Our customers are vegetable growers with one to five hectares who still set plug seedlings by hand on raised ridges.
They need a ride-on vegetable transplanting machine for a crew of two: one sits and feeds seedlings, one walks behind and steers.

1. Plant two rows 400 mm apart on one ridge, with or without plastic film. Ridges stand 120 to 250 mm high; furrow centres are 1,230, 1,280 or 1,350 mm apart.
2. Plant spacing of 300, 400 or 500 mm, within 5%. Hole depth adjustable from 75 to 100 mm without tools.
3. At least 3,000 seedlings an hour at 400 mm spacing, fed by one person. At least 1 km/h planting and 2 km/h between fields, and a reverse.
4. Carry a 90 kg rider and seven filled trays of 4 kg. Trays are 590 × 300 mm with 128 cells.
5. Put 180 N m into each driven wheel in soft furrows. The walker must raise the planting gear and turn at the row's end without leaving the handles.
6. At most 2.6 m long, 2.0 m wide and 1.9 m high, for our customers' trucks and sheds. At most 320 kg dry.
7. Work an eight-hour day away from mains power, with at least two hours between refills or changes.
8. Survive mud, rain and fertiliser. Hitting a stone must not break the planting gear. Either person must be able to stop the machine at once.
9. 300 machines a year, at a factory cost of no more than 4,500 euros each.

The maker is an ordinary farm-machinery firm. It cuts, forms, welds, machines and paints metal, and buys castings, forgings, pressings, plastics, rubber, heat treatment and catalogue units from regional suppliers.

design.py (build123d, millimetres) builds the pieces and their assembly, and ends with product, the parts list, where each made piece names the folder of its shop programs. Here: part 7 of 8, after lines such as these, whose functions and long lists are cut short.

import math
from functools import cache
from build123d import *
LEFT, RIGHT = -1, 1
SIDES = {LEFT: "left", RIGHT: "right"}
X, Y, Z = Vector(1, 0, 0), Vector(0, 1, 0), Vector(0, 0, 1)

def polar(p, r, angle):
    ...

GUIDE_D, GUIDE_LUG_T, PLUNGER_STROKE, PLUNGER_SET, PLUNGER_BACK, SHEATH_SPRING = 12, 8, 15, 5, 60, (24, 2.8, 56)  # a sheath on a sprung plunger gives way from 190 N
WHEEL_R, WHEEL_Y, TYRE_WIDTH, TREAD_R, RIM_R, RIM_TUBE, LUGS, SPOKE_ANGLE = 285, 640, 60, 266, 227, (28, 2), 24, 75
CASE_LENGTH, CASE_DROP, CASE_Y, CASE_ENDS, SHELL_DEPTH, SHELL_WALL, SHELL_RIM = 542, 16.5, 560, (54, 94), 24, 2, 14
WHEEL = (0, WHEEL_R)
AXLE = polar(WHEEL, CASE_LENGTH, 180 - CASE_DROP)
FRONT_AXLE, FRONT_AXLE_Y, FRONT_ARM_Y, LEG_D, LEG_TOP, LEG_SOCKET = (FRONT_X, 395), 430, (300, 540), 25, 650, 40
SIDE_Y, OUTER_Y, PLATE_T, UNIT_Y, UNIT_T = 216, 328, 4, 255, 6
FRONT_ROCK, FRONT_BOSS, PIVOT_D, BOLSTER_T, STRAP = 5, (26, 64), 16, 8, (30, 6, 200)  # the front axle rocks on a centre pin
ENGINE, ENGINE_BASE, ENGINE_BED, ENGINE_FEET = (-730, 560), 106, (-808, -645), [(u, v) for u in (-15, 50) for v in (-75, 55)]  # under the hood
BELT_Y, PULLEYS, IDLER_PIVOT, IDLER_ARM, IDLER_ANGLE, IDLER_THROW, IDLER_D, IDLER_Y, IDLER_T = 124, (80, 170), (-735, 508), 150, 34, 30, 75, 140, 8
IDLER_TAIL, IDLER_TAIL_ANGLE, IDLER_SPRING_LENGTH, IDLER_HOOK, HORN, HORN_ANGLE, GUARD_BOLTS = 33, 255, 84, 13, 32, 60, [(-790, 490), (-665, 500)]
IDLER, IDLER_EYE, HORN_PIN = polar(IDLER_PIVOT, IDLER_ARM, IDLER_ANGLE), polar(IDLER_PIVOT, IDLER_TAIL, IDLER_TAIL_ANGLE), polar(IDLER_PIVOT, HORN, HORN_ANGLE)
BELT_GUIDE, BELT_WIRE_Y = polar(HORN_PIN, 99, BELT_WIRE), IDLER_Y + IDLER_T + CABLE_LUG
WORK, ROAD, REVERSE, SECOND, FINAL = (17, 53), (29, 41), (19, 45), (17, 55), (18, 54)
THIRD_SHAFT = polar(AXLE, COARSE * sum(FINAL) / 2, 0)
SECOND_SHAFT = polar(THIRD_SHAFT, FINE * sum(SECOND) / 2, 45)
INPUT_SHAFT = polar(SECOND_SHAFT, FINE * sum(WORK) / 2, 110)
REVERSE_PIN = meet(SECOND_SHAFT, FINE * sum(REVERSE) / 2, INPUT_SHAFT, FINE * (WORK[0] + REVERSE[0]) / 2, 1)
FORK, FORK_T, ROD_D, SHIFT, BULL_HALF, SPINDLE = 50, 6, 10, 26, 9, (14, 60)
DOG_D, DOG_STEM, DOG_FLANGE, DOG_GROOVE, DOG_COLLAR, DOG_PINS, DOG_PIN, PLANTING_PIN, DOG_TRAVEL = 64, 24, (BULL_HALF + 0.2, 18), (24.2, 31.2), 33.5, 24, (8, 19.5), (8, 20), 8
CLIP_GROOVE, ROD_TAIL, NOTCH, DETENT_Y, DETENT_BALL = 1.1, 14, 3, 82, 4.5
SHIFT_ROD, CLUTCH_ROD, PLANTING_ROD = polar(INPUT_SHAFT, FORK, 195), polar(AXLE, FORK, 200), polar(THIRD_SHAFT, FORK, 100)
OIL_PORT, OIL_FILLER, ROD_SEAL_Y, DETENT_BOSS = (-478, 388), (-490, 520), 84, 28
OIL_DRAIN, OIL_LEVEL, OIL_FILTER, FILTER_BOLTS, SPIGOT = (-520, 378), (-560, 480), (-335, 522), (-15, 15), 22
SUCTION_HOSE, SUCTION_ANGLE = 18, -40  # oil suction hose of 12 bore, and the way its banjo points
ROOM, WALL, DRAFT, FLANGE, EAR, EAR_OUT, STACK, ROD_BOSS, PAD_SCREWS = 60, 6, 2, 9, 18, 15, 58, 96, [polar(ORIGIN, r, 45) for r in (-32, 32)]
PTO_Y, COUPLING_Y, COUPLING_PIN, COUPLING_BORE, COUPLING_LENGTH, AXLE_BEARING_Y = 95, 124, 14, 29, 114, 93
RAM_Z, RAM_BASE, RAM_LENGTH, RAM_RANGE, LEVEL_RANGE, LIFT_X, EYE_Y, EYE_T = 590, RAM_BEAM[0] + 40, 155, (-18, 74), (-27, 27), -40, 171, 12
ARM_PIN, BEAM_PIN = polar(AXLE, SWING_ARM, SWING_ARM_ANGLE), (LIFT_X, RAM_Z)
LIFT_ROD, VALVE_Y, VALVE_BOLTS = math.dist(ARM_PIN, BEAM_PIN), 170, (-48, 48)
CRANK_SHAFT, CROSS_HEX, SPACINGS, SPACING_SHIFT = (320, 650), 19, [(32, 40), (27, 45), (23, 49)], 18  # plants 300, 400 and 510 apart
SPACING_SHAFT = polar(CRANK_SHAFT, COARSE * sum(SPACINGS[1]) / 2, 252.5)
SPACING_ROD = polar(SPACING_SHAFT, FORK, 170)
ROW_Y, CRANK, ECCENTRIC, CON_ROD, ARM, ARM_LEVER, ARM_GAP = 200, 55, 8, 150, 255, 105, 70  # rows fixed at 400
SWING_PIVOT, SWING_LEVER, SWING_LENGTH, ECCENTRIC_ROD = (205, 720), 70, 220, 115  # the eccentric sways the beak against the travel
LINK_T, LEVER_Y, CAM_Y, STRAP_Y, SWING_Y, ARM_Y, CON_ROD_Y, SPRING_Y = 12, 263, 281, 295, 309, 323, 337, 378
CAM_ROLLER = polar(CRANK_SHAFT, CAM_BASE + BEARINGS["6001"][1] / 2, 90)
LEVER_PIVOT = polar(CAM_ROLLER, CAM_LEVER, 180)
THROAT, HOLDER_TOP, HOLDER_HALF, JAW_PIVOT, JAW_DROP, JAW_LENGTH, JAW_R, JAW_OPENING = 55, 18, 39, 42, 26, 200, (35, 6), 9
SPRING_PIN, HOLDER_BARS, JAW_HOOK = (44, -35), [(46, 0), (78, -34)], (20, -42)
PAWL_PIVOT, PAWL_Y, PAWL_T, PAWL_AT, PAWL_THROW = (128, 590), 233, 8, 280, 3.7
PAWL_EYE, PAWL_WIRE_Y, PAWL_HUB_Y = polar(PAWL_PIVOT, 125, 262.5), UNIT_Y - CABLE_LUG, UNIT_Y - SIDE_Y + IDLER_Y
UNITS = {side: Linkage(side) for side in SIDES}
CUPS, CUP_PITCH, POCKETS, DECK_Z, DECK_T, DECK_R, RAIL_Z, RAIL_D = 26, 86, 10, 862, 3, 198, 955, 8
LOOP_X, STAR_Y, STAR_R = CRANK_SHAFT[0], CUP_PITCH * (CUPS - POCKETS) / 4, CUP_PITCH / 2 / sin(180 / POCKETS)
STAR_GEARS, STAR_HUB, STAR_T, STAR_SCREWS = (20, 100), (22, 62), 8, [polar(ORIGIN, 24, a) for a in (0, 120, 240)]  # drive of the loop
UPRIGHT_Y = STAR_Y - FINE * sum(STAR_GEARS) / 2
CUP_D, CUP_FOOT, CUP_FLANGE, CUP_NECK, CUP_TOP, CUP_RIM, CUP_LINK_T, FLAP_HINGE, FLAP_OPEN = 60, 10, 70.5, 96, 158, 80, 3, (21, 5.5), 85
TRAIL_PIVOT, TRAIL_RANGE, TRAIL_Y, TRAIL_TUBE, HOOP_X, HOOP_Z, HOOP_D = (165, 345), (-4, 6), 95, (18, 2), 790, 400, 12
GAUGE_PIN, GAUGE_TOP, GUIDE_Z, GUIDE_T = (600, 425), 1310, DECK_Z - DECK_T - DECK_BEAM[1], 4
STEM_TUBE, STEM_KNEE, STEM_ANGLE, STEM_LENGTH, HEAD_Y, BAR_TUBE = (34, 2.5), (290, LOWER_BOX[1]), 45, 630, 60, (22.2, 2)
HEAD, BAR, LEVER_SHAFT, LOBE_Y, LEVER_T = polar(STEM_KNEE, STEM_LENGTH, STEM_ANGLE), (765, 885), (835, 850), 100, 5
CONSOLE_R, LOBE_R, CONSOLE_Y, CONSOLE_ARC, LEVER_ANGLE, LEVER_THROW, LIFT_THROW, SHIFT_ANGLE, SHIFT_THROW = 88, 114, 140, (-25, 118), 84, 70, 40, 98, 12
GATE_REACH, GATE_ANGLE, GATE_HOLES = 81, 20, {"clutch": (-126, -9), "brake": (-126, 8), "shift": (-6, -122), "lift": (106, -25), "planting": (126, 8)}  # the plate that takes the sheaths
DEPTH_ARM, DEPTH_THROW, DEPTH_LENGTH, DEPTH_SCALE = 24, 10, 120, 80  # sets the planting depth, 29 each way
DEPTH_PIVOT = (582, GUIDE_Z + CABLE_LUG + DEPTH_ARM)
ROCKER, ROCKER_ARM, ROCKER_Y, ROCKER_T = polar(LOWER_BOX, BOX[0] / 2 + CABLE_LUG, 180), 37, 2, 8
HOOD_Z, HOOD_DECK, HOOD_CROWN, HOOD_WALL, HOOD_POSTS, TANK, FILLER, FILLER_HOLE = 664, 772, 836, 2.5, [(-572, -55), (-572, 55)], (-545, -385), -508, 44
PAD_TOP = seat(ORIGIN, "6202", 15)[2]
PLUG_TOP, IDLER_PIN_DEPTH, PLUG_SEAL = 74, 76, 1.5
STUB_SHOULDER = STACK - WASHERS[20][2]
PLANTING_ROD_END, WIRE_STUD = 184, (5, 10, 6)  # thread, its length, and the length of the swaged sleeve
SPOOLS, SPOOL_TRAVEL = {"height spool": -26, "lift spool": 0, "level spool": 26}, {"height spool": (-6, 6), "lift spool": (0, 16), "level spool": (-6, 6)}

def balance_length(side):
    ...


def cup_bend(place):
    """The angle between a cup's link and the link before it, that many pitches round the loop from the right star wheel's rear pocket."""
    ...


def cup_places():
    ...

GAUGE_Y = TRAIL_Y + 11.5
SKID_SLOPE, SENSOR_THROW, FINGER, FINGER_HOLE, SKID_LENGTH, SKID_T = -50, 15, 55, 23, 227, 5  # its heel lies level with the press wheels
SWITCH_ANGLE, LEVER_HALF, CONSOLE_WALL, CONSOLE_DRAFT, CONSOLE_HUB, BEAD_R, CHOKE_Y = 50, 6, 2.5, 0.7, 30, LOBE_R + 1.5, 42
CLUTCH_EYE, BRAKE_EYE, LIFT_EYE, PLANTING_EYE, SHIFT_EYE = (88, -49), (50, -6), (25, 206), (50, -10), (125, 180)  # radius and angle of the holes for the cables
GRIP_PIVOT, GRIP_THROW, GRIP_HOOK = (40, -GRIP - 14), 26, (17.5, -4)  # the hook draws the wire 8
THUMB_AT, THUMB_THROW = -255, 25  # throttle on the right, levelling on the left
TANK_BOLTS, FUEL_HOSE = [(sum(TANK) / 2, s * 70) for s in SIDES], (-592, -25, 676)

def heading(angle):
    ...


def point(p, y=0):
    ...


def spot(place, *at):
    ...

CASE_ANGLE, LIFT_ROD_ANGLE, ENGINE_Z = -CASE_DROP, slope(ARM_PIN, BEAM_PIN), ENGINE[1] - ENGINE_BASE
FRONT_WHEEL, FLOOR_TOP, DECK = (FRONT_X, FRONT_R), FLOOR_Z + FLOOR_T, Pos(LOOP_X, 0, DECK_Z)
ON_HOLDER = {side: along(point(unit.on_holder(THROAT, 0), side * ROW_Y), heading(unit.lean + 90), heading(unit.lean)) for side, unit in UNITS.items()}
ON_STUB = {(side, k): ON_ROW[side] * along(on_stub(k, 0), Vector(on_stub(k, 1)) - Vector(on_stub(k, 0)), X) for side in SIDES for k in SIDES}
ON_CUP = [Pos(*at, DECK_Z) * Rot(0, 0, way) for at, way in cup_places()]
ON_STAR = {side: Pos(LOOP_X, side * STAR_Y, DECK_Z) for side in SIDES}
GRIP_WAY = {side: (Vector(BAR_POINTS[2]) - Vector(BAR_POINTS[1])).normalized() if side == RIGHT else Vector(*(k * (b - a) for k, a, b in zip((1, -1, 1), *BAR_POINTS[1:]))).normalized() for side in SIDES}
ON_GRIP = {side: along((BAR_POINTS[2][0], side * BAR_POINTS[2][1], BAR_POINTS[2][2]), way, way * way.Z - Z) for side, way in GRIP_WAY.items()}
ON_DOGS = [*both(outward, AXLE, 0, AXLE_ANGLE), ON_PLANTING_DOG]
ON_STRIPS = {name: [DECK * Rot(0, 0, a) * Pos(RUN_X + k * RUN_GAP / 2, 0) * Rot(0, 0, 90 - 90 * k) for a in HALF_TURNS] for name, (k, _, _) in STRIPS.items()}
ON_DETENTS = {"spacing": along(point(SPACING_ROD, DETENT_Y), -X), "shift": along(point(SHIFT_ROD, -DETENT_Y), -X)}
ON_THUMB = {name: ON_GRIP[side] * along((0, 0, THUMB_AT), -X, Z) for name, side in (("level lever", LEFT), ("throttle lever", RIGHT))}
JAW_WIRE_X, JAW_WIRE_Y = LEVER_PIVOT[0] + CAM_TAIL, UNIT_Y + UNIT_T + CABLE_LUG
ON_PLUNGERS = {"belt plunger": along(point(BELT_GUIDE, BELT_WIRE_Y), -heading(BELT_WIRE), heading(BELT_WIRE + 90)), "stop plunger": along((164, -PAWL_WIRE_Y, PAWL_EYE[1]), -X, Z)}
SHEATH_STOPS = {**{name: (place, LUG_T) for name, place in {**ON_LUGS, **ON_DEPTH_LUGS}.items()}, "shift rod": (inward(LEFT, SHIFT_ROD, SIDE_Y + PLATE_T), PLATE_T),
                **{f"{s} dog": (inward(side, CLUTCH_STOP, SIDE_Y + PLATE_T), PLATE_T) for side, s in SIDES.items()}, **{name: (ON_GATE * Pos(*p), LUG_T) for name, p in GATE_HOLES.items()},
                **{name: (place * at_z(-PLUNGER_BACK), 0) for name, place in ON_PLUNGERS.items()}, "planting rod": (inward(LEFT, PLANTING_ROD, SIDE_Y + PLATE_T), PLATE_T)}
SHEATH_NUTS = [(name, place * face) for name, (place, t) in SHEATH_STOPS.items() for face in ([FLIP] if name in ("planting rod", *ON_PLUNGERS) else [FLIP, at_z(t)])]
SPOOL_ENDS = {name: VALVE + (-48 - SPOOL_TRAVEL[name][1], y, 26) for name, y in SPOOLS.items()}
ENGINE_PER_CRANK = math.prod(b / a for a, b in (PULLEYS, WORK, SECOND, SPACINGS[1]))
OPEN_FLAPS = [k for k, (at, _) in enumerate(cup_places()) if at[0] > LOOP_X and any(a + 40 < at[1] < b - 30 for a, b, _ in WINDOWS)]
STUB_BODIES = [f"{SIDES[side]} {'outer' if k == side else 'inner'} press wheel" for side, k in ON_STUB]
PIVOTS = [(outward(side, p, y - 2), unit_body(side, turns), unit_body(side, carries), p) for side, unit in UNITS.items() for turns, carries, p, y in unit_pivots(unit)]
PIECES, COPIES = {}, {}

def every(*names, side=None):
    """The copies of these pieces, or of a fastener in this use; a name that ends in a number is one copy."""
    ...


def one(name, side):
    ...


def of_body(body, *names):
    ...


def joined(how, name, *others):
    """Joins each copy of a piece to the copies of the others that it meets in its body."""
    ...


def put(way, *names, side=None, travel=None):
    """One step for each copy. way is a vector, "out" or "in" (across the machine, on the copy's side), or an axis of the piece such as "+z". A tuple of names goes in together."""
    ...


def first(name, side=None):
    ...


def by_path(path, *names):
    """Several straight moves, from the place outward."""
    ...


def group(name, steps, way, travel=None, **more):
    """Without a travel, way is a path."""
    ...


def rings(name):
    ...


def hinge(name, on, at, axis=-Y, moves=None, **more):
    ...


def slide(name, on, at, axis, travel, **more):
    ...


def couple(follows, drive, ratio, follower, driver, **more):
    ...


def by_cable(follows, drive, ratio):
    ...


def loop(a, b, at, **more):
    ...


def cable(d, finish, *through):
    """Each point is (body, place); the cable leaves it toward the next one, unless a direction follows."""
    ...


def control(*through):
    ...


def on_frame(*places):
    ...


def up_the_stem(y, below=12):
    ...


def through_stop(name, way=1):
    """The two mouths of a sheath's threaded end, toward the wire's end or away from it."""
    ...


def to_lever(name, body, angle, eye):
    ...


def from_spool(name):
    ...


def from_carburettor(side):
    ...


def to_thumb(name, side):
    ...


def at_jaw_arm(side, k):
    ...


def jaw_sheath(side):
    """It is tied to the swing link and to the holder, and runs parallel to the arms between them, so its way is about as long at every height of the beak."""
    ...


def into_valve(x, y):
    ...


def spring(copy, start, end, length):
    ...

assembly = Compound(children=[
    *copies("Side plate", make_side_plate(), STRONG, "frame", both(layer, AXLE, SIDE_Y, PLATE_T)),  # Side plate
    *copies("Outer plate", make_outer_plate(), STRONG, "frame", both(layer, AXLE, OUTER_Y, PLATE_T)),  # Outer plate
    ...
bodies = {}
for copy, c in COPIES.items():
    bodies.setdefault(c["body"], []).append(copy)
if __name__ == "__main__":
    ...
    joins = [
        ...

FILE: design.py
        *([f"Holder bar-{k + 1}", ("Holder cheek-1", "Holder-2")[k // 2], "weld"] for k in range(2 * len(HOLDER_BARS))),
        *joined("weld", "Jaw yoke", "Jaw"),
        *joined("weld", "Jaw saddle", "Jaw yoke", "Jaw"),
        *joined("weld", "Guard post", "Deck", "Guard rail"),
        *joined("weld", "Centre post", "Deck", "Guard rail"),
        *joined("weld", "Deck", "Knee guard", "Strip post"),
        *joined("weld", "Guard brace", "Brace plate"),
        *joined("weld", "Trail arm", "Trail hub", "Press hoop", "Gauge lug"),
        *joined("weld", "Press hoop", "Scraper", "Weight seat", "Weight post"),
        *joined("weld", "Sensor hub", "Sensor skid", "Sensor finger"),
        *joined("weld", "Stem", "Stem flange", "Stem stay", "Stem head"),
        *joined("weld", "Head lock", "Stem", "Stem stay"),
        *joined("weld", "Bar cheek", "Handlebar", "Cable gate", "Outer spacer"),
        *joined("weld", "Depth lug", "Stem stay", "Depth lever", "Depth rocker"),
        *joined("weld", "Depth quadrant", "Stem stay"),
        *joined("weld", "Clutch pin", "Clutch lever", "Lift lever"),
        *joined("weld", "Step cheek", "Step"),
        *joined("weld", "Seat tube", "Seat foot", "Seat plate"),
        *joined("weld", "Rack rail", "Rear post", "Front post"),
        *joined("weld", "Shelf arm", "Rear post", "Front post"),
        *joined("press", "Gearbox dowel", "Right gearbox half"),
        *joined("press", "Planter dowel", "Right planter half"),
        *joined("press", "Case dowel", "Case shell-1", "Case shell-3"),
        *joined("press", "Idler bush", "Reverse idler"),
        *joined("press", "Idler pin", "Right gearbox half"),
        *joined("press", "Centre spindle", "Bull gear"),
        *joined("press", "Dog", "Dog pin", "Planting dog pin"),
        *joined("press", "Spindle bush", "Output shaft"),
        *joined("press", "Sprocket bush", "Take-off sprocket"),
        *joined("press", "Axle bush", "Axle boss"),
        *joined("press", "Slide bush", "Slide sleeve"),
        *joined("press", "Chain shoe", "Shoe post"),
        *joined("press", "Grease plug", "Case shell"),
        *joined("press", "Clutch hub pin", "Clutch hub"),
        *joined("press", "Tray rod", "Tray stand"),
        *joined("press", "Hub pin", "Sprocket hub"),
        *joined("press", "Coupling pin", "Coupling"),
        *joined("press", "Pulley pin", "Engine pulley", "Input pulley"),
        *joined("press", "Sprocket pin", "Slip clutch"),
        *joined("press", "Wheel pin", "Wheel hub"),
        *joined("press", "Collar pin", "Leg collar"),
        *joined("press", "Crank pin", "Crank"),
        *joined("press", "Cup limiter", "Pinion pin", "Star pinion"),
        *joined("snap", "Weight pin", "Weight post"),
        *joined("press", "Swing housing", "Inner bush", "Outer bush"),
        *joined("press", "Case cap", "Case boss"),
        *joined("press", "Hub seal", "Hub boss"),
        *joined("press", "Spring pin", "Holder plate"),
        *joined("press", "Spring anchor", "Spring lug"),
        *joined("press", "Link pin", "Unit plate", "Cam lever", "Eccentric rod", "Crank", "Upper arm", "Idler arm"),
        *joined("press", "Rocker pin", "Guide lug"),
        *joined("press", "Link bearing outer ring", "Cam lever", "Swing link", "Con rod", "Idler roller"),
        *joined("press", "Swing bearing outer ring", "Swing hub"),
        *joined("press", "Arm bearing outer ring", "Arm hub"),
        *joined("press", "Eccentric bearing outer ring", "Eccentric rod"),
        *joined("press", "Eccentric bearing inner ring", "Eccentric"),
        *joined("press", "Star bearing outer ring", "Star hub"),
        *joined("press", "Front bearing outer ring", "Front disc"),
        *joined("press", "Star bearing inner ring", "Star stud"),
        *joined("press", "Case bearing outer ring", "Case boss", "Hub boss"),
        *joined("press", "Wheel cap", "Press hoop"),  # its spring teeth bite into the rod, and aren't drawn
        *joined("press", "Seat plug", "Seat tube"),
        *joined("press", "Post plug", "Rear post", "Front post"),
        *joined("press", "Flap pin", "Blue cup", "White cup"),
        *joined("press", "Spacing knob", "Spacing rod"),
        *joined("press", "Tank cap", "Tank"),  # it locks by a quarter turn
        *joined("press", "Grip", "Handlebar"),
        *joined("press", "Orange knob", "Clutch lever"),
        *joined("press", "Green knob", "Lift lever"),
        *joined("press", "Shift knob", "Shift lever"),
        *joined("press", "Depth knob", "Depth lever"),
        *joined("press", "Gauge tip", "Gauge rod"),
        *joined("overmould", "Tyre", "Rim"),
        *joined("snap", "Cup top", "Blue cup", "White cup"),
        *joined("snap", "Funnel", "Holder"),
        *joined("snap", "Grommet", "Bulkhead"),
        *joined("snap", "Console switch", "Console"),
        *joined("snap", "Choke knob", "Console"),
        *joined("snap", "Seat switch", "Knee guard"),
        *joined("glue", "Step pad", "Step"),
        *joined("glue", "Drag disc", "Unit plate"),
        *joined("glue", "Left shaft tube", "Left planter half"),
        *joined("glue", "Right shaft tube", "Right planter half"),
        *joined("clamp", "Drag collar", "Cross shaft"),
        *joined("clamp", "Handlebar", "Grip bracket", "Thumb bracket"),
        *joined("clamp", "Gauge rod", "Gauge collar", "Gauge end collar"),
        *joined("rests", "Seedling tray", "Tray rod"),
    ]

    def cups_passed(pitches):
        """The machine after so many cups have passed; two pass for each turn of the crank. Half a pitch on from each drop, a notch stands over the stop pawl."""
        chain = {f"link {k}": cup_bend(k + pitches) - cup_bend(k) for k in range(1, CUPS)}
        return {"engine": -180 * pitches * ENGINE_PER_CRANK, "link 0": 360 / POCKETS * pitches, **chain}

    # Hinges about -y turn anticlockwise as seen from the left. The engine runs anticlockwise as seen from the right, facing its shaft, which is negative.
    joints = [
        hinge("engine", "frame", point(ENGINE)),
        *(hinge(name, "frame", point(p)) for name, p in (("input shaft", INPUT_SHAFT), ("second shaft", SECOND_SHAFT), ("reverse idler", REVERSE_PIN), ("third shaft", THIRD_SHAFT),
                                                         ("bull gear", AXLE), ("take-off sprocket", THIRD_SHAFT), ("spacing shaft", SPACING_SHAFT), ("crank", CRANK_SHAFT))),
        hinge("upright shaft", "frame", point(CRANK_SHAFT, UPRIGHT_Y), Z),
        hinge("idler arm", "frame", point(IDLER_PIVOT, IDLER_Y), range=[0, IDLER_THROW]),
        hinge("idler roller", "idler arm", point(IDLER, BELT_Y)),
        slide("shift rod", "frame", point(SHIFT_ROD), Y, (-SHIFT, SHIFT)),
        slide("shift cluster", "input shaft", point(INPUT_SHAFT), Y, (-SHIFT, SHIFT)),
        slide("spacing rod", "frame", point(SPACING_ROD), Y, (-SPACING_SHIFT, SPACING_SHIFT), holds_by=["Detent ball-1", "Spacing rod-1"]),
        *(slide(f"{name} detent", "frame", place.position, -X, (0, 1)) for name, place in ON_DETENTS.items()),
        slide("spacing cluster", "spacing shaft", point(SPACING_SHAFT), Y, (-SPACING_SHIFT, SPACING_SHIFT)),
        slide("planting rod", "frame", point(PLANTING_ROD), -Y, (0, DOG_TRAVEL)),
        slide("planting dog", "third shaft", point(THIRD_SHAFT), -Y, (0, DOG_TRAVEL)),
        hinge("stop pawl", "frame", point(PAWL_PIVOT, -PAWL_Y), range=[0, PAWL_THROW]),
        hinge("depth rocker", "frame", point(ROCKER, -ROCKER_Y), range=[s * DEPTH_THROW * DEPTH_ARM / ROCKER_ARM for s in SIDES]),
        *(slide(name, "frame", place.position, Plane(place).z_dir, travel) for (name, place), travel in zip(ON_PLUNGERS.items(), ((-PLUNGER_SET, 0), (0, PLUNGER_STROKE)))),
        hinge("front axle", "frame", point(FRONT_AXLE), X, range=[-FRONT_ROCK, FRONT_ROCK], holds_by="load"),  # the ground carries it
        slide("lift", "frame", point(BEAM_PIN), X, RAM_RANGE),
        hinge("lift rod", "lift", point(BEAM_PIN, -EYE_Y)),
        hinge("level barrel", "lift", point(BEAM_PIN, EYE_Y)),
        slide("level", "level barrel", point(ARM_PIN, EYE_Y + 0.1 + EYE_T / 2), -heading(LIFT_ROD_ANGLE), LEVEL_RANGE),
        *(slide(name, "frame", end, X, SPOOL_TRAVEL[name]) for name, end in SPOOL_ENDS.items()),
        hinge("ridge sensor", "frame", point(TRAIL_PIVOT), range=[-SENSOR_THROW, SENSOR_THROW], holds_by="load"),  # the ridge carries it and the press wheels; off the ridge they hang on their stops
        hinge("clutch lever", "frame", point(LEVER_SHAFT, -LOBE_Y), range=[-LEVER_THROW, 0], holds_by=["Wave washer-1", "Clutch lever-1"]),  # friction holds it forward, where its cables are slack; pulled back, it lies past dead centre
        hinge("lift lever", "frame", point(LEVER_SHAFT, LOBE_Y), range=[-LIFT_THROW, 0], holds_by=["Wave washer-2", "Lift lever-1"], after=cups_passed(0.5)),  # pulled sooner, it loads the stop plunger until a notch comes
        hinge("level lever", "frame", ON_THUMB["level lever"].position, Plane(ON_THUMB["level lever"]).z_dir, range=[-THUMB_THROW, THUMB_THROW], holds_by=["Thumb bracket-1", "Thumb lever-1"]),  # the thumb brings it back to the middle once the body is level
        hinge("throttle lever", "frame", ON_THUMB["throttle lever"].position, Plane(ON_THUMB["throttle lever"]).z_dir, range=[-THUMB_THROW, THUMB_THROW], holds_by=["Thumb bracket-2", "Thumb lever-2"]),
        hinge("shift lever", "frame", point(LEVER_SHAFT), range=[-SHIFT_THROW, SHIFT_THROW], holds_by=["Wave washer-3", "Shift lever-1"]),
        hinge("depth lever", "frame", point(DEPTH_PIVOT), range=[-DEPTH_THROW, DEPTH_THROW], holds_by=["Wave washer-5", "Depth lever-1"]),
        hinge("link 0", "frame", ON_STAR[RIGHT].position, Z, "cup 0", range=[0, 180], limp=True),
        *(hinge(f"link {k}", f"cup {k - 1}", ON_CUP[k].position, Z, f"cup {k}", range=[-cup_bend(k), 360 / POCKETS - cup_bend(k)], limp=True) for k in range(1, CUPS)),
        *(hinge(f"flap {k}", f"cup {k}", spot(place, FLAP_HINGE[0], 0, FLAP_HINGE[1]), -Plane(place).y_dir, range=[-FLAP_OPEN, 0] if k in OPEN_FLAPS else [0, FLAP_OPEN]) for k, place in enumerate(ON_CUP)),
    ]
    stops = [{"joint": joint, "at": at, "between": [copy, "Console-1"]} for joint, copy, ends in (
        ("clutch lever", "Clutch lever-1", (-LEVER_THROW, 0)), ("lift lever", "Lift lever-1", (-LIFT_THROW, 0)), ("shift lever", "Shift lever-1", (-SHIFT_THROW, SHIFT_THROW))) for at in ends]
    stops += [{"joint": "ridge sensor", "at": -SENSOR_THROW, "between": ["Sensor finger-1", "Lower box-1"]}, {"joint": "ridge sensor", "at": SENSOR_THROW, "between": ["Sensor finger-1", "Stem-1"]},
              {"joint": "spacing rod", "at": -SPACING_SHIFT, "between": ["Rod clip-6", "Right planter half-1"]}, {"joint": "spacing rod", "at": SPACING_SHIFT, "between": ["Rod clip-5", "Right planter half-1"]}]
    stops += [{"joint": joint, "at": way * end, "between": pair} for way in SIDES for joint, end, pair in (
        ("depth lever", DEPTH_THROW, ["Depth lever-1", "Stem stay-1"]), ("front axle", FRONT_ROCK, ["Front axle-1", one("Side plate", way)]))]
    loops = [loop("lift rod", "left case", point(ARM_PIN, -EYE_Y - EYE_T / 2)), loop("level", "right case", point(ARM_PIN, EYE_Y + EYE_T / 2))]
    couples = [
        couple("input shaft", "engine", PULLEYS[0] / PULLEYS[1], "Input pulley-1", "Engine pulley-1", belt="Belt-1"),
        couple("second shaft", "input shaft", -WORK[0] / WORK[1], "Work gear-1", "Shift cluster-1"),
        couple("reverse idler", "second shaft", -REVERSE[1] / REVERSE[0], "Reverse idler-1", "Reverse gear-1"),
        couple("third shaft", "second shaft", -SECOND[0] / SECOND[1], "Third gear-1", "Second pinion-1"),
        couple("bull gear", "third shaft", -FINAL[0] / FINAL[1], "Bull gear-1", "Final pinion-1"),
        couple("take-off sprocket", "third shaft", 1, "Take-off sprocket-1", "Planting dog pin-1"),
        couple("spacing shaft", "take-off sprocket", 1, "Slip clutch-1", "Take-off sprocket-1", belt="Take-off chain-1"),
        couple("crank", "spacing shaft", -SPACINGS[1][0] / SPACINGS[1][1], "Middle spacing gear-1", "Spacing cluster-1"),
        couple("upright shaft", "crank", -1, "Bevel output-1", "Bevel input-1", unit=True),
        couple("right star", "upright shaft", -STAR_GEARS[0] / STAR_GEARS[1], "Star gear-1", "Star pinion-1"),
        couple("left star", "link 0", 1, "Star wheel-1", "Blue cup-8"),
        by_cable("idler arm", "clutch lever", -IDLER_THROW / LEVER_THROW),  # the mean ratio: it falls to nothing at dead centre
        by_cable("belt plunger", "clutch lever", PLUNGER_SET / LEVER_THROW),  # the mean ratio: it only gives once the belt is tight
        by_cable("shift rod", "shift lever", SHIFT / SHIFT_THROW),
        couple("shift cluster", "shift rod", 1, "Shift cluster-1", "Fork-1"),
        couple("spacing cluster", "spacing rod", 1, "Spacing cluster-1", "Fork-4"),
        by_cable("lift spool", "lift lever", -SPOOL_TRAVEL["lift spool"][1] / LIFT_THROW),
        by_cable("stop pawl", "lift lever", -PAWL_THROW / LIFT_THROW),  # the mean ratios: the pawl moves in the first half of the throw, and the plunger in the second
        by_cable("stop plunger", "lift lever", -5.5 / LIFT_THROW),
        by_cable("planting rod", "stop pawl", DOG_TRAVEL / PAWL_THROW),
        couple("planting dog", "planting rod", 1, "Dog-3", "Fork-5"),
        by_cable("depth rocker", "depth lever", -DEPTH_ARM / ROCKER_ARM),
        by_cable("level spool", "level lever", SPOOL_TRAVEL["level spool"][1] / THUMB_THROW),
        by_cable("height spool", "ridge sensor", SPOOL_TRAVEL["height spool"][1] / SENSOR_THROW),
    ]
    followers = [{"joint": f"flap {k}", "between": [f"{'Ear' if k % 2 else 'Tail'} flap-{k // 2 + 1}", "Deck-1"], "toward": 1} for k in range(CUPS)]
    followers += [{"joint": f"{name} detent", "between": [f"Detent ball-{k + 1}", f"{name.title()} rod-1"], "toward": -1} for k, name in enumerate(ON_DETENTS)]
    springs = [spring("Idler spring-1", "frame", "idler arm", IDLER_SPRING_LENGTH), spring("Dog spring-3", "planting dog", "third shaft", STUB_SHOULDER - DOG_COLLAR),
               *(spring(copy, "frame", name, SHEATH_SPRING[2]) for copy, name in zip(every("Sheath spring"), ON_PLUNGERS))]

    for side, s in SIDES.items():
        unit, y, n = UNITS[side], side * ARM_Y, 1 + (side == RIGHT)
        jaws = [point(unit.on_holder(THROAT + k * JAW_PIVOT, -ARM_GAP), side * ROW_Y) for k in SIDES]
        joints += [
            hinge(f"{s} axle", "frame", point(AXLE, side * COUPLING_Y)),
            slide(f"{s} dog", f"{s} axle", point(AXLE), Y * side, (0, DOG_TRAVEL)),
            slide(f"{s} clutch rod", "frame", point(CLUTCH_ROD), Y * side, (0, DOG_TRAVEL)),
            hinge(f"{s} grip lever", "frame", spot(ON_GRIP[side], GRIP_PIVOT[0], 0, GRIP_PIVOT[1]), -Plane(ON_GRIP[side]).y_dir, range=[0, GRIP_THROW], holds_by="hand"),
            hinge(f"{s} case", "frame", point(AXLE, side * OUTER_Y)),
            hinge(f"{s} wheel", f"{s} case", point(WHEEL, side * CASE_Y)),
            hinge(f"{s} front wheel", "front axle", point(FRONT_WHEEL, side * WHEEL_Y)),
            hinge(f"{s} star", "frame", ON_STAR[side].position, Z),
            hinge(f"{s} cam lever", "frame", point(LEVER_PIVOT, side * LEVER_Y), range=[0, JAW_OPENING]),
            hinge(f"{s} cam roller", f"{s} cam lever", point(CAM_ROLLER, side * CAM_Y)),
            hinge(f"{s} eccentric rod", "crank", point(unit.eccentric, side * STRAP_Y)),
            hinge(f"{s} swing link", "frame", point(SWING_PIVOT, side * SWING_Y)),
            hinge(f"{s} con rod", "crank", point(unit.crank, side * CON_ROD_Y)),
            hinge(f"{s} upper arm", f"{s} swing link", point(unit.upper, y)),
            hinge(f"{s} lower arm", f"{s} swing link", point(unit.lower, y)),
            hinge(f"{s} holder", f"{s} upper arm", point(unit.holder, y)),
            hinge(f"{s} front jaw", f"{s} holder", jaws[0], range=[-JAW_OPENING, 0]),
            hinge(f"{s} rear jaw", f"{s} holder", jaws[1], range=[0, JAW_OPENING]),
            hinge(f"{s} press arm", "frame", point(TRAIL_PIVOT, side * TRAIL_Y), range=list(TRAIL_RANGE), holds_by="load"),
            hinge(f"{s} gauge rod", f"{s} press arm", point(GAUGE_PIN, side * TRAIL_Y)),
            *(hinge(body, f"{s} press arm", place.position, Plane(place).z_dir) for body, ((row, _), place) in zip(STUB_BODIES, ON_STUB.items()) if row == side),
        ]
        stops += [{"joint": f"{s} press arm", "at": at, "between": [copy, "Stem stay-1"]} for at, copy in zip(TRAIL_RANGE, every("Gauge collar", side=side))]
        stops += [{"joint": f"{s} grip lever", "at": GRIP_THROW, "between": [one("Grip lever", side), one("Grip", side)]}]
        loops += [loop(f"{s} swing link", f"{s} eccentric rod", point(unit.rocker, side * SWING_Y)), loop(f"{s} con rod", f"{s} upper arm", point(unit.lifter, side * CON_ROD_Y)),
                  loop(f"{s} lower arm", f"{s} holder", point(unit.holder_low, y)),
                  loop(f"{s} gauge rod", "frame", (GAUGE_PIN[0], side * GAUGE_Y, GUIDE_Z - GUIDE_T / 2), type="slot", along=[0, 0, 1])]
        couples += [
            couple(f"{s} axle", "bull gear", 1, one("Dog pin", side), "Bull gear-1"),
            {"follows": f"{s} wheel", "drive": f"{s} axle", "between": [f"Large sprocket-{n}", f"Small sprocket-{n}"], "belt": f"Final chain-{n}"},
            by_cable(f"{s} clutch rod", f"{s} grip lever", DOG_TRAVEL / GRIP_THROW),
            couple(f"{s} dog", f"{s} clutch rod", 1, f"Dog-{n}", f"Fork-{n + 1}"),
            by_cable(f"{s} rear jaw", f"{s} cam lever", 1),
            couple(f"{s} front jaw", f"{s} rear jaw", -1, f"Jaw yoke-{2 * n - 1}", f"Jaw yoke-{2 * n}"),
        ]
        followers += [{"joint": f"{s} cam lever", "between": [bodies[f"{s} cam roller"][0], f"Jaw cam-{n}"], "toward": -1}]
        springs += [spring(f"Dog spring-{n}", f"{s} dog", f"{s} axle", STUB_SHOULDER - DOG_COLLAR),
                    spring("Near balance spring-1" if side == LEFT else "Far balance spring-1", "frame", f"{s} holder", balance_length(side)),
                    *(spring(copy, f"{s} front jaw", f"{s} rear jaw", 2 * (JAW_PIVOT - JAW_HOOK[0])) for copy in every("Jaw spring", side=side))]

    # Supply: petrol flows by gravity from the tank to the engine, whose magneto (about 200 V peak, under 1 A) is the only source of current; there is no battery and no board.
    # Stop buttons: the one at the rider's hand on the knee guard and the one on the console lie side by side across the magneto's lead and the engine's earth, on a two-core cable; either shorts the spark.
    # Oil: the pump on the input shaft (10 MPa, 2.4 l/min) draws from the foot of the gearbox through two suction hoses and the filter, and feeds the valve; one hose goes on to the lift ram, two to the levelling cylinder, one back.
    # The lift spool raises the body, locks it, or hands the ram to the height spool, which the ridge sensor works.
    # Controls: push-pull cables work the gear shift, the choke and the lift and level spools. Pull cables with PTFE liners, each against a spring, work the belt clutch, the brake, the throttle,
    # the side clutches, the stop pawl and from it the planting clutch, the height spool, the depth rocker and the jaws.
    # A jaw cable's wire is anchored on the frame and its sheath on the cam lever; at the beak its sheath bears on the rear jaw and its wire pulls the front one.
    # Cables are bought with their clevises, trunnions and ties, and hoses with their unions; these aren't drawn, nor the thin wire beyond most sheaths
    switch_tail = spot(COPIES["Seat switch-1"]["place"], 0, 0, -22)
    cables = [
        cable(8, "black rubber", *(("frame", (x, *FUEL_HOSE[1:]), -X) for x in (TANK[0], FUEL_HOSE[0], ENGINE[0] + 106))),
        cable(5, "black plastic", *on_frame((ENGINE[0] + 82, -60, 590), (-560, -88, 625), (-400, -94, 606), (-240, -88, 602), (-130, -112, 614), (40, -160, 614), (110, -162, 604), (160, -172, 606), (184, -225, 680), (196, -240, 812),
                                            (186, -300, 842), (128, -430, 844), (128, -424, 900)), ("frame", switch_tail - Y * 4, -X)),
        cable(5, "black plastic", ("frame", switch_tail + Y * 4, X), *on_frame((130, -432, 896), (132, -438, 838), (188, -300, 834), (198, -233, 808), (190, -220, 680), (178, -195, 570), (178, -135, 480), (195, -60, 458), (235, 12, 438)), *up_the_stem(26)[1:],
              *on_frame((778, 32, 770), (852, 20, 822), (872, 12, 880), point(polar(LEVER_SHAFT, CONSOLE_R - 21, SWITCH_ANGLE)))),
        cable(SUCTION_HOSE, "black rubber", ("frame", point(polar(OIL_PORT, 10, SUCTION_ANGLE), -PLUG_TOP - 9), heading(SUCTION_ANGLE)), *on_frame((-421, -124, 337), (-400, -178, 361), (-411, -192, 491)),
              ("frame", point(OIL_FILTER, 24 - SIDE_Y) - X * 26, X)),
        cable(SUCTION_HOSE, "black rubber", ("frame", point(OIL_FILTER, 24 - SIDE_Y) + X * 26, X), *on_frame((-242, -190, 480), (-246, -155, 426), (-298, -122, 422)), ("frame", point(polar(INPUT_SHAFT, 32, -45), -133), heading(135))),
        cable(11, "black rubber", ("frame", point(polar(INPUT_SHAFT, 22, 45), -133), heading(45)), *on_frame((-340, -128, 578), (-290, -120, 530), (-200, -112, 512), (-110, -116, 470), (-50, -80, 425), (-10, 20, 490), (40, 115, 520)), *into_valve(-20, -13)),
        cable(11, "black rubber", *on_frame(point(polar(OIL_PORT, 10, 0), PLUG_TOP + 9), (-400, 92, 388), (-300, 125, 410), (-150, 185, 440), (-20, 200, 485), (50, 192, 518)), *into_valve(-20, 13)),
        cable(11, "black rubber", ("frame", (RAM_BASE + 35, 0, RAM_Z - 30), -Z), *on_frame((RAM_BASE + 80, 8, 515), (-40, 45, 520), (70, 90, 522), (104, 128, 516)), *into_valve(2, -13)),
        *(cable(11, "black rubber", ("level barrel", port, -Z), ("level barrel", port + (55, v, -85), X), ("frame", (90, VALVE_Y + 4 + v, 540), X), *into_valve(22, v))
          for u, v in ((60, 13), (170, -13)) for port in [point(polar(polar(BEAM_PIN, -u, LIFT_ROD_ANGLE), 24, LIFT_ROD_ANGLE - 90), EYE_Y + EYE_T / 2)]),
        control(("idler arm", point(HORN_PIN, BELT_WIRE_Y)), *through_stop("belt plunger", -1), *on_frame((-470, 158, 472), (-300, 110, 450), (-100, 0, 445), (20, -36, 440)), *up_the_stem(-36),
                *to_lever("clutch", "clutch lever", LEVER_ANGLE, CLUTCH_EYE)),
        control(*on_frame(point(polar(SECOND_SHAFT, 24, -45), PAD_TOP + 16), (-290, 85, 458), (-110, -4, 454), (20, -30, 448)), *up_the_stem(-30, 20), *to_lever("brake", "clutch lever", LEVER_ANGLE, BRAKE_EYE)),
        control(("shift rod", point(SHIFT_ROD, -ROD_BOSS - SHIFT - ROD_TAIL), -Y), *through_stop("shift rod", -1), *on_frame((-430, -280, 542), (-370, -300, 530), (-300, -275, 460), (-220, -190, 400), (-110, -90, 395), (20, -30, 430)),
                *up_the_stem(-26)[:-1], *on_frame((620, -26, 680), (720, -12, 684)), *to_lever("shift", "shift lever", SHIFT_ANGLE, SHIFT_EYE)),
        control(*from_spool("lift spool"), *on_frame((-25, 115, 452), (20, 48, 450)), *up_the_stem(36), *to_lever("lift", "lift lever", LEVER_ANGLE, LIFT_EYE)),
        control(*from_spool("level spool"), *on_frame((-38, 130, 456), (-25, 15, 464), (40, -40, 456)), *up_the_stem(-42, 24), *to_thumb("level lever", LEFT)),
        control(*from_carburettor(RIGHT), *up_the_stem(42, 24), *to_thumb("throttle lever", RIGHT)),
        control(*from_carburettor(LEFT), *up_the_stem(-56), *on_frame((778, -48, 765), (848, -CHOKE_Y, 822)), ("frame", spot(COPIES["Choke knob-1"]["place"], 0, 0, -22), heading(SWITCH_ANGLE))),
        control(("ridge sensor", point(polar(TRAIL_PIVOT, FINGER_HOLE, 90), 5)), *through_stop("depth rocker", -1), *on_frame((0, 32, 372), (-32, 88, 408), (-12, 136, 440)),
                *((body, place, X) for body, place, _ in from_spool("height spool")[::-1])),
        control(("depth rocker", point(polar(ROCKER, ROCKER_ARM, 90), -ROCKER_Y - ROCKER_T / 2)), *through_stop("rocker stop", -1), *up_the_stem(-52)[1:-1], *on_frame((462, -50, 640), (455, -46, 780), (485, -30, 840)),
                *through_stop("depth stop"), *through_stop("depth lever")),
        control(("planting rod", point(PLANTING_ROD, -PLANTING_ROD_END - WIRE_STUD[2]), -Y), through_stop("planting rod", -1)[1], *on_frame((-428, -275, 468), (-385, -292, 448), (-250, -272, 460), (-60, -245, 466)),
                *through_stop("stop pawl"), ("stop pawl", point(PAWL_EYE, -PAWL_WIRE_Y))),
        control(("stop pawl", point(PAWL_EYE, -PAWL_WIRE_Y)), *through_stop("stop plunger", -1), *on_frame((292, -195, 466), (300, -90, 470), (320, 10, 478), (370, 48, 490)), *up_the_stem(52)[2:],
                *to_lever("planting", "lift lever", LEVER_ANGLE, PLANTING_EYE)),
        *(control((f"{s} clutch rod", point(CLUTCH_ROD, side * (ROD_BOSS + ROD_TAIL)), Y * side), *through_stop(f"{s} dog", -1),
                  *on_frame((-560, side * 280, 400), (-500, side * 285, 368), (-420, side * 230, 370), (-300, side * 140, 385), (0, side * 56, 432)), *up_the_stem(side * 46), *on_frame((800, side * 175, 760), (950, side * 262, 890)),
                  (f"{s} grip lever", spot(ON_GRIP[side], GRIP_PIVOT[0] + GRIP_HOOK[0], 0, GRIP_PIVOT[1] + GRIP_HOOK[1]), GRIP_WAY[side])) for side, s in SIDES.items()),
        *(jaw_cable for side, s in SIDES.items() for jaw_cable in (
            cable(2, "steel", *through_stop(s), (f"{s} cam lever", (JAW_WIRE_X, side * JAW_WIRE_Y, LEVER_PIVOT[1]), Z)),
            jaw_sheath(side),
            cable(2, "steel", at_jaw_arm(side, 1), at_jaw_arm(side, -1)))),
    ]

    def cable_ends(*names):
        nuts_of = lambda name: [f"Cable nut-{k + 1}" for k, (stop, _) in enumerate(SHEATH_NUTS) if stop == name]
        return put("+z", *(copy for name in names for copy in (f"Cable end-{list(SHEATH_STOPS).index(name) + 1}", *nuts_of(name))), travel=22)

    def screwed_end(name):
        """A sheath's end that is screwed into a thread comes from the sheath's side."""
        end, nut = (step["put"][0] for step in cable_ends(name))
        return [*put("-z", end, travel=22), *put("+z", nut, travel=22)]

    def dog(n):
        pins = every("Dog pin", "Planting dog pin")[3 * n - 3:3 * n]
        return [*group(f"dog {n}", [*first(f"Dog-{n}"), *put("-z", *pins)], Plane(ON_DOGS[n - 1]).z_dir, 160), *put("+z", f"Dog spring-{n}", f"Spring seat-{n}", travel=130)]

    def side_clutch(side):
        return group(f"{SIDES[side]} side clutch", [
            *first("Output shaft", side), *put("-z", "Spindle bush", side=side), *dog(1 + (side == RIGHT)), *put("out", f"Large shim-{3 + side}"),
            *put("-x", f"Fork-{2 + (side == RIGHT)}"), *put("out", "Clutch rod", side=side), {"put": [one("Rod seal", side)], "in_place": "opened"}], Y, 220)

    def gearbox_half(side):
        deep, *large = zip(*(every(name, side=side) for name in rings("Large bearing")))
        return [*first(f"{SIDES[side].title()} gearbox half"), *put("in", "Small seal", "Large seal", rings("Small bearing"), deep, "Bearing spacer", *large, side=side, travel=140)]

    def planter_half(side):
        return [*first(f"{SIDES[side].title()} planter half"), *put("in", "Spacing seal", rings("Spacing bearing"), rings("Cross bearing"), side=side, travel=120)]

    def case_shell(side, inner):
        k = 2 * (side == RIGHT) + (not inner)
        bosses = every("Case boss", side=side)[:2] if inner else [every("Case boss", side=side)[2], one("Hub boss", side)]
        bearings = [tuple(every(ring_name, side=side)[j] for ring_name in rings("Case bearing")) for j in ((1, 3) if inner else (0, 2))]
        return [*first(f"Case shell-{k + 1}"), *put("+z", *bosses), *(put("in", "Case doubler", "Axle tube", side=side) if inner else put("in", "Hub seal", side=side)), *put("-z", *bearings, travel=40)]

    def chain_case(side):
        spacers = every("Sprocket spacer", side=side)
        return group(f"{SIDES[side]} chain case", [
            *case_shell(side, True), *put("out", "Case dowel", spacers[1], spacers[3], side=side),
            *group(f"{SIDES[side]} shoe", [*first("Shoe post", side), *put("out", "Chain shoe", side=side)], Y * side, 70), *put("in", "Shoe bolt", side=side),
            *group(f"{SIDES[side]} drive shaft", [*first("Drive shaft", side), *put("out", "Sprocket hub", side=side), *put("+z", "Hub pin", side=side)], Y * side, 500), *put("out", "Wheel shaft", side=side),
            *put("out", "Small sprocket", "Large sprocket", spacers[0], spacers[2], side=side, travel=150),
            {"put": [one("Final chain", side)], "in_place": "wound"}, *group(f"{SIDES[side]} case cover", case_shell(side, False), Y * side, 150), *put("+z", "Case screw", "Case nut", "Grease plug", side=side)], Y * side, 460)

    def drive_wheel(side):
        spokes = [by_path([Plane(COPIES[copy]["place"]).z_dir * -7, Y * side * 60], copy) for copy in every("Spoke", side=side)]
        return group(f"{SIDES[side]} drive wheel", [
            *first("Rim", side), *spokes, *put("out", "Wheel hub", "Spoke gusset", side=side, travel=80), {"put": [one("Tyre", side)], "in_place": "poured"}], Y * side, 120)  # the tyre is pressed and cured on the rim

    def front_wheel(side):
        return group(f"{SIDES[side]} front wheel", [
            {"put": [one("Front disc", side), one("Front tyre", side)]}, *put("+z", "Disc bolt", "Disc nut", rings("Front bearing"), side=side)], Y * side, 120)

    def hubs(body):
        return put("in", *of_body(body, "Swing hub", "Arm hub"), travel=100)

    def hub_bearings(body):
        """They go in when all welding is done; a swing hub's spacer follows its first bearing."""
        steps = put("+z", *((copy, copy.replace("outer", "inner")) for copy in of_body(body, "Swing bearing outer ring", "Arm bearing outer ring")), travel=25)
        return [*steps[:1], *put("+z", *(hub.replace("hub", "spacer") for hub in of_body(body, "Swing hub"))), *steps[1:]]

    def link_group(side, name):
        """A link with its hubs, bearings and pins."""
        body = f"{SIDES[side]} {name}"
        inside = [copy for copy in bodies[body] if COPIES[copy]["piece"] in ("Link bearing outer ring", "Link pin")]
        return group(body, [*first(name.capitalize(), side), *hubs(body), *put("in", *of_body(body, "Arm pin")), *hub_bearings(body), *put("out", *((copy, copy.replace("outer", "inner")) if "ring" in copy else copy for copy in inside))], Y * side, 90)

    def eccentric_group(side):
        """Bearing and rod are pressed onto the eccentric on the bench; it then slides onto the cross shaft by hand."""
        body = f"{SIDES[side]} eccentric rod"
        rod = group(body, [*first("Eccentric rod", side), *put("out", *of_body(body, "Link pin"))], Y * -side, 60)
        return group(f"{SIDES[side]} eccentric", [*first("Eccentric", side), *put("out", rings("Eccentric bearing"), side=side), *rod], Y * side, 90)

    def link_clips(side, *names):
        return put("-x", *(f"Link clip-{k + 1}" for k, pivot in enumerate(PIVOTS) if pivot[1] in [f"{SIDES[side]} {name}" for name in names]))

    def planting_unit(side):
        s, mine = SIDES[side], lambda body: [copy for copy in of_body(body, "Link pin") if COPIES[copy]["side"] == side]
        front, rear = ([*first(yoke), *put("-z", saddle), *put("+x", jaw, travel=60)] for yoke, saddle, jaw in zip(*(every(name, side=side) for name in ("Jaw yoke", "Jaw saddle", "Jaw"))))
        jaws = group(f"{s} jaws", [*front, *group(f"{s} rear jaw", rear, Plane(ON_HOLDER[side]).x_dir, 40)], -Plane(ON_HOLDER[side]).z_dir, 100)
        beak = [*first("Holder", side), *put("+z", "Holder cheek", "Holder end", side=side), *put("out", "Holder bar", side=side), *group(f"{s} holder plate", [*first("Holder plate", side), *hubs(f"{s} holder")], Y * side, 80), *put("out", "Spring pin", side=side), *hub_bearings(f"{s} holder"),
                *jaws, *put("in", "Jaw pin", side=side), *put("-x", "Jaw clip", side=side),
                *(step for k, copy in zip(SIDES, every("Jaw spring", side=side)) for step in put(Y * k, copy)), *put("+z", "Jaw stop washer", "Jaw stop", "Funnel", side=side)]
        roller = bodies[f"{s} cam roller"][0]
        return [*put("out", *mine("frame"), "Swing stud", side=side, travel=100), *put("in", "Swing stud bolt", side=side),
                *link_group(side, "cam lever"), *put("out", (roller, roller.replace("outer", "inner"))), *link_clips(side, "cam lever", "cam roller"),
                *put("out", "Jaw cam", side=side, travel=80), *eccentric_group(side), *link_group(side, "swing link"), *link_clips(side, "swing link"), *put("out", "Swing washer", "Swing screw", side=side),
                *put("out", "Crank", *mine("crank"), side=side), *put("+z", "Crank pin", side=side), *group(f"{s} beak", beak, X, 400),
                *link_group(side, "upper arm"), *link_group(side, "lower arm"), *put("-x", "Arm clip", side=side, travel=22), *link_group(side, "con rod"), *link_clips(side, "con rod")]

    def star_hub(side):
        low, high = zip(*(every(name, side=side) for name in rings("Star bearing")))
        return group(f"{SIDES[side]} star", [*first("Star hub", side), *put(-Z, low), *put(Z, high), *put(-Z, "Star gear", "Star gear screw", side=side)], Z, 120)

    def outer_strip(n):
        posts, fasteners = (every(name)[3 * n - 3:3 * n] for name in ("Outer strip post", "Outer strip screw"))
        return group(f"outer strip {n}", [*first(f"Outer strip-{n}"), *put(-Z, *posts), *put(Z, *fasteners)], [Plane(ON_STRIPS["outer"][n - 1]).x_dir * -40, Z * 150])

    def cup(k):
        """A flap's ear is turned in under the outer strip."""
        kind = "White cup" if k % 2 else "Blue cup"
        (_, y), way = cup_places()[k]
        turn = {"turn": {"at": list(ON_CUP[k].position), "axis": [0, 0, 1], "angle": -41 - way % 90}} if k % 2 and abs(y) < STAR_Y + 1 else {}
        return group(f"cup {k}", [*first(f"{kind}-{k // 2 + 1}"), *put(-Z, f"{'Ear' if k % 2 else 'Tail'} flap-{k // 2 + 1}"), *put("+z", f"Flap pin-{k + 1}")], Z, 200, **turn)

    def press_arm(side):
        return group(f"{SIDES[side]} press arm", [
            *first("Trail hub", side), *put(X, "Trail arm", "Press hoop", side=side, travel=60), *put(Z, "Gauge lug", "Weight seat", "Weight post", side=side), *put("-z", "Scraper", side=side, travel=62),
            *put("-z", ("Press wheel", "Press tyre"), side=side, travel=60), *put("+z", "Wheel cap", side=side), *put(Z, "Weight", side=side, travel=120), *put("-y", "Weight pin", side=side),
            *put("out", "Gauge rod", side=side), *put("+z", "Gauge end collar", side=side), *put(Z, every("Gauge collar", side=side)[1], travel=560)], -Z, 520)

    def rack(side):
        return [*put(Z, f"{SIDES[side].title()} rack arm", travel=150), *put("+z", "Socket pin", side=side), *put("-x", "Socket clip", side=side),
                *group(f"{SIDES[side]} rack", [*first("Rear post", side), *put("out", "Rack rail", side=side), *put("in", "Front post", "Shelf arm", side=side), *put(Z, "Post plug", "Shelf", "Shelf screw", side=side)], Z, 140),
                *put("out", "Lock plate", "Rack bolt", side=side), *put("in", "Rack nut", side=side)]

    def each_side(steps):
        return [step for side in SIDES for step in steps(side)]

    order = [
        *first("Ram beam"), *put("out", "Side plate", travel=200), *put(Z, "Engine bed", travel=300), *put(-Y, "Front tie", travel=700), *put(-Z, "Bolster"), *put("out", "Swing housing", "Outrigger", "Outer plate", travel=300),
        *put("out", "Rack socket"), *put(Z, "Rail", "Seat bearer", "Floor bearer", "Bearer", "Sill"), *put(X, "Rear box"), *put(-Z, "Slide lug", "Slipper lug"), *put("out", "Unit plate"), *put(-Z, "Lower box", "Strut"), *put(Z, "Deck beam", "Toe guard"), *put("out", "Toe wing"), *put(X, "Tie sleeve", "Apron"),
        *put(X, "Front lug", "Planter lug"), *put(-Z, "Rear lug", "Ram plate", "Spring lug"), *put(Z, "Anchor lug"), *put("+y", "Cable lug", "Guide lug", travel=35),
        *put("+z", "Seat sleeve", "Stem sleeve", "Valve sleeve", "Stay sleeve"), *put("-z", "Inner bush", "Outer bush"), *put("out", "Spring anchor"), *cable_ends("rocker stop", *SIDES.values(), "shift rod", "left dog", "right dog"),
        *cable_ends("stop pawl")[:-1], by_path([X * 22, Y * 60], "Cable nut-2"), *group("stop pawl", [*first("Stop pawl"), *put(Y, "Idler hub-2", "Idler stud-2")], Y, 60), *put(-Y, "Pawl bolt"),
        *put(Y, "Rocker pin"), *group("depth rocker", [*first("Depth rocker"), *put(Y, "Depth lug-3"), *cable_ends("depth rocker")], Y, 40), *put("-x", "Rocker clip"),
        *(step for side in SIDES for step in group(f"{SIDES[side]} swing sleeve", [*first("Swing sleeve", side), *put("in", "Sleeve web", "Swing arm", side=side, travel=150), *put("out", "Sleeve end", side=side)], Y * -side, 300)),
        *put("out", "Track collar", travel=120),
        *put("+z", "Sheath spring"), *put("-z", "Sheath plunger"), *put("-x", "Plunger clip", travel=25), *(step for name in ON_PLUNGERS for step in screwed_end(name)),
        *group("front axle", [*first("Front axle"), *put("+z", "Axle strap", "Axle boss", "Axle bush")], -Z, 100), *put(-X, "Axle pin"), *put("-x", "Axle clip"),
        *put(X, "Chain slipper"), *put("+z", "Slipper washer", "Slipper bolt", "Slipper nut"),
        *group("lift", [*first("Lift beam"), *put(-Z, "Slide sleeve"), *put("+z", "Slide bush"), *put(X, "Slide rod"), *put(-X, ("Ram barrel", "Ram rod"), travel=60), *put(Z, "Ram pin"), *put("-x", "Ram clip")], [-Z * 100, -X * 8, -Z * 150]),
        *put(X, "Ram bolt"), *put("+z", "Slide bolt"), *(by_path([-Z * 60, X * 90, -Z * 200], *every(*names)) for names in (["Lift rod"], ["Level barrel", "Level rod"])),
        *put("+z", "Eye bush", "Eye washer", "Arm eye bolt", "Beam eye bolt"),
        *group("gearbox", [
            *gearbox_half(LEFT), *put(Y, "Small shim-1", "Large shim-1", "Input shaft", "Second shaft", "Third shaft", travel=220),
            *put(Y, "Road gear", "Third gear", "Second pinion", travel=220), *side_clutch(LEFT),
            *group("bull gear", [*first("Bull gear"), *put(Y, "Centre spindle")], Y, 150), *put(Y, "Final pinion", travel=150),
            *group("shifter", [*first("Shift cluster"), *put("-x", "Fork-1"), *put(-Y, "Shift rod"), *put("-x", "Rod clip-1")], Y, 220),
            *put(Y, "Work gear", "Reverse gear", "Small shim-2", "Large shim-3", travel=150), *side_clutch(RIGHT),
            *group("gearbox lid", [*gearbox_half(RIGHT), *group("reverse idler", [*first("Reverse idler"), *put(Y, "Idler bush")], -Y, 100), *put(-Y, "Gearbox dowel", "Idler pin", travel=100)], Y, 170),
            *put(-Y, "Gearbox bolt"), *put("-x", "Rod clip-2", "Rod clip-3", "Rod clip-4"), *put("+z", ("Detent-2", "Detent ball-2")),
            *put("out", "Plug seal", "Oil plug", "Drain plug", "Banjo", ("Pump", "Pump rotor"), ("Brake", "Brake drum"), "Pad screw"),
            *group("take-off sprocket", [*first("Take-off sprocket"), *put(Y, "Sprocket bush")], -Y, 80), *put(-Y, "Clutch hub"), *put("+z", "Clutch hub pin"), *dog(3), *put(-Y, "Clutch washer", "Clutch bolt"),
            *put("-x", "Fork-5", travel=35), *put(-Y, "Planting rod", "Rod guide"), *put(Y, "Input pulley"), *put("-z", "Pulley pin-2")], -Z, 320),
        *put(-Y, "Gearbox mount bolt"), *put(-Y, "Wire stud", travel=70), *screwed_end("planting rod"), *put(-Z, "Oil filter"), *put(-Y, "Filter bolt"),
        *group("idler", [*first("Idler arm"), *put(Y, "Idler hub-1", "Horn pin"), *put(-Y, "Idler stud-1"), *put(-Y, every("Link pin")[-1]),
                         *group("idler roller", [*first("Idler roller"), *put(-Y, tuple(every(name)[-1] for name in rings("Link bearing")))], -Y, 50), *put(-Y, every("Link clip")[-1])], Z, 250),
        *put(Y, "Idler bolt"), *group("engine", [{"put": ["Engine-1", "Engine shaft-1"]}, *put(Y, "Engine pulley"), *put("+z", "Pulley pin-1"), *put(Z, "Heat shield", "Shield bolt")], Z, 300), *put(-Z, "Engine bolt"),
        {"put": ["Belt-1"], "in_place": "wound"}, *put(Y, "Idler spring"), *group("belt guard", [*first("Belt guard"), *put(-Y, "Belt keeper")], Z, 200), *put("+z", "Guard bolt"), *(by_path([-Y * 32, -Z * drop], nut) for nut, drop in zip(every("Guard nut"), (15, 25))),
        *put("out", "Coupling", travel=320), *put("-z", "Coupling pin"),
        *put(X, ("Valve-1", *every("Spool"))), *put(Z, "Valve bolt"), *put(-Z, "Valve nut"),
        *group("planter case", [
            *planter_half(LEFT), *put(Y, "Spacing shaft", "Wide spacing gear", "Middle spacing gear", travel=200),
            *group("spacing shifter", [*first("Spacing cluster"), *put("-x", "Fork-4"), *put(Y, "Spacing rod"), *put("-x", "Rod clip-5")], Y, 150),
            *put(Y, "Narrow spacing gear", travel=100), *group("planter lid", [*planter_half(RIGHT), *put(-Y, "Planter dowel")], Y, 150), *put(-Y, "Planter bolt"), *put("-x", "Rod clip-6"), *put("+z", ("Detent-1", "Detent ball-1"), "Spacing knob"),
            *put("out", "Left shaft tube", "Right shaft tube", "Slip clutch"), *put("+z", "Sprocket pin")], X, 250),
        *put(-Y, "Planter mount bolt"), *put(X, ("Bevel box", "Bevel input", "Bevel output"), travel=30), *put("out", ("Flange bearing", "Flange bearing ring"), "Flange bolt"), *put(Y, "Flange nut", "Drag disc"),
        *(by_path([Y * 25, X * 150], copy) for copy in every("Stop wheel")), *put(X, "Drag spring", "Drag collar", travel=150), *put(-Y, "Cross shaft", travel=700), {"put": ["Take-off chain-1"], "in_place": "wound"},
        *put(-Y, "Chain guard", travel=39), *put(-Z, "Guard screw", travel=150),
        *each_side(planting_unit), *put("out", "Near balance spring", "Far balance spring"),
        *group("deck", [*first("Deck"), *put("+z", "Guard post", "Centre post"), *put(Z, "Guard rail", "Strip post"), *put(-Z, "Knee guard"), *outer_strip(1), *outer_strip(2),
                        *put(-Z, "Strip post screw"), *put(Z, "Star stud", "Stand post"),
                        *put(-Z, "Star stud washer", "Star stud bolt", "Stand post bolt"), *group("guard brace", [*first("Brace plate"), *put(-X, "Guard brace")], X, 40), *put("+z", "Brace bolt", "Brace nut", "Seat switch")], Z, 100),
        *put(Z, "Deck screw", "Inner strip", "Inner strip screw"),
        *group("stem", [*first("Stem"), *put(-X, "Stem flange"), *put(-X, "Stem stay"), *put(heading(STEM_ANGLE), "Stem head"), *put(-X, "Head lock", travel=320), *put(Z, "Depth quadrant", "Depth lug-1"), *cable_ends("depth stop"),
                        *group("depth lever", [*first("Depth lever"), *put(-Y, "Depth lug-2"), *put(Z, "Depth knob"), *cable_ends("depth lever")], -Y, 60), *put(-Y, "Wave washer-5", "Depth bolt"), *put(Y, "Depth nut")], X, 500),
        *put("+z", "Stem bolt", "Stem nut", "Stay bolt", "Stay nut"),
        *each_side(press_arm), *group("ridge sensor", [*first("Sensor hub"), *put(-Y, "Sensor finger", travel=100), *put(-Z, "Sensor skid")], -Z, 150), *put(-Y, "Trail shaft", travel=560), *put("-x", "Trail clip"),
        *each_side(star_hub), *put("-x", "Star clip"), *group("cup limiter", [*first("Star pinion"), *put(Z, "Cup limiter")], Z, 70), *put("+z", "Pinion pin"),
        *put(Z, "Star wheel", "Star screw", travel=60), *(step for k in range(CUPS) for step in cup(k)),
        *put(Z, *every("Cup link")[::2], *every("Cup link")[1::2], travel=40), *put(Z, "Loop cover", "Cover bolt", travel=150), *put(Z, "Cup top"),
        *group("tray stand", [*first("Tray stand"), *put(X, "Tray rod"), *put("-x", "Tray clip")], Z, 80), *put(Z, "Stand washer", "Stand bolt", "Seedling tray"),
        *put(Z, "Gauge collar-1", "Gauge collar-2", travel=480), *put(Z, "Gauge tip"),
        *group("handlebar", [
            *first("Handlebar"), *put(-Z, "Bar cheek"), *put("-y", "Cable gate", travel=40), *put("out", "Outer spacer"), *cable_ends(*GATE_HOLES),
            *group("console", [*first("Console"), *put("+z", "Console switch")], heading(SWITCH_ANGLE), 150), *put("+z", "Console bolt", "Console washer", "Console nut", travel=22), *put("+z", "Choke knob"),
            *put("+x", "Shift lever"), *(step for side, name in zip(SIDES, ("Clutch lever", "Lift lever")) for step in group(name.lower(), [*first(name), *put("out", "Clutch pin", side=side)], -heading(LEVER_ANGLE), 185)),
            *put(-Z, "Inner spacer", *every("Wave washer")[:4], travel=70),
            *put(-Y, "Lever rod"), *put("out", "Lever nut"), *put("+z", "Orange knob", "Green knob", "Shift knob"),
            *put("+x", ("Thumb bracket", "Thumb lever"), travel=300), *put("+z", ("Grip bracket", "Grip lever"), "Grip", travel=200)], X, 200),
        *put(-Y, "Head rod", "Head pin"), *(by_path([Y * side * 17, (Z - X) * 60], one("Star knob", side)) for side in SIDES), *put("-x", "Head clip"),
        *each_side(chain_case), *put("+z", "Track screw", "Case cap"), *each_side(drive_wheel), *put("+z", "Wheel pin"),
        *(step for side in SIDES for step in group(f"{SIDES[side]} front arm", [*first("Front arm", side), *put("out", "Leg socket", side=side)], Y * side, 130)), *put(Z, "Track pin"), *put("-x", "Track clip"),
        *(step for side in SIDES for step in group(f"{SIDES[side]} front leg", [*first("Front leg", side), *put("out", "Leg stop", side=side, travel=100), *front_wheel(side), *put("out", "Leg collar", side=side), *put("+z", "Collar pin", side=side)], -Z, 320)),
        *put("+z", "Leg bolt", "Leg nut"),
        *group("floor", [*first("Floor"), *put(Z, "Tank", "Bulkhead", "Hood post", "Hump post"), *put(-X, "Grommet"), *put(-Z, "Floor bolt")], Z, 100), *put(Z, "Floor screw"),
        *(step for side in SIDES for step in group(f"{SIDES[side]} step", [*first("Step", side), *put(Z, "Step cheek", side=side)], Z, 160)), *put(Z, "Step screw", "Step pad"),
        *put(Z, "Hood", "Crown spacer", "Hood crown", "Hood washer", "Hood bolt", "Hump bolt", "Tank cap"),
        *group("seat", [*first("Seat foot"), *put(Z, "Seat tube", "Seat plate", "Seat plug", "Seat cushion"), *put(-Z, "Cushion bolt"), *put(X, "Backrest"), *put(-X, "Backrest bolt")], Z, 300), *put("+z", "Seat bolt"),
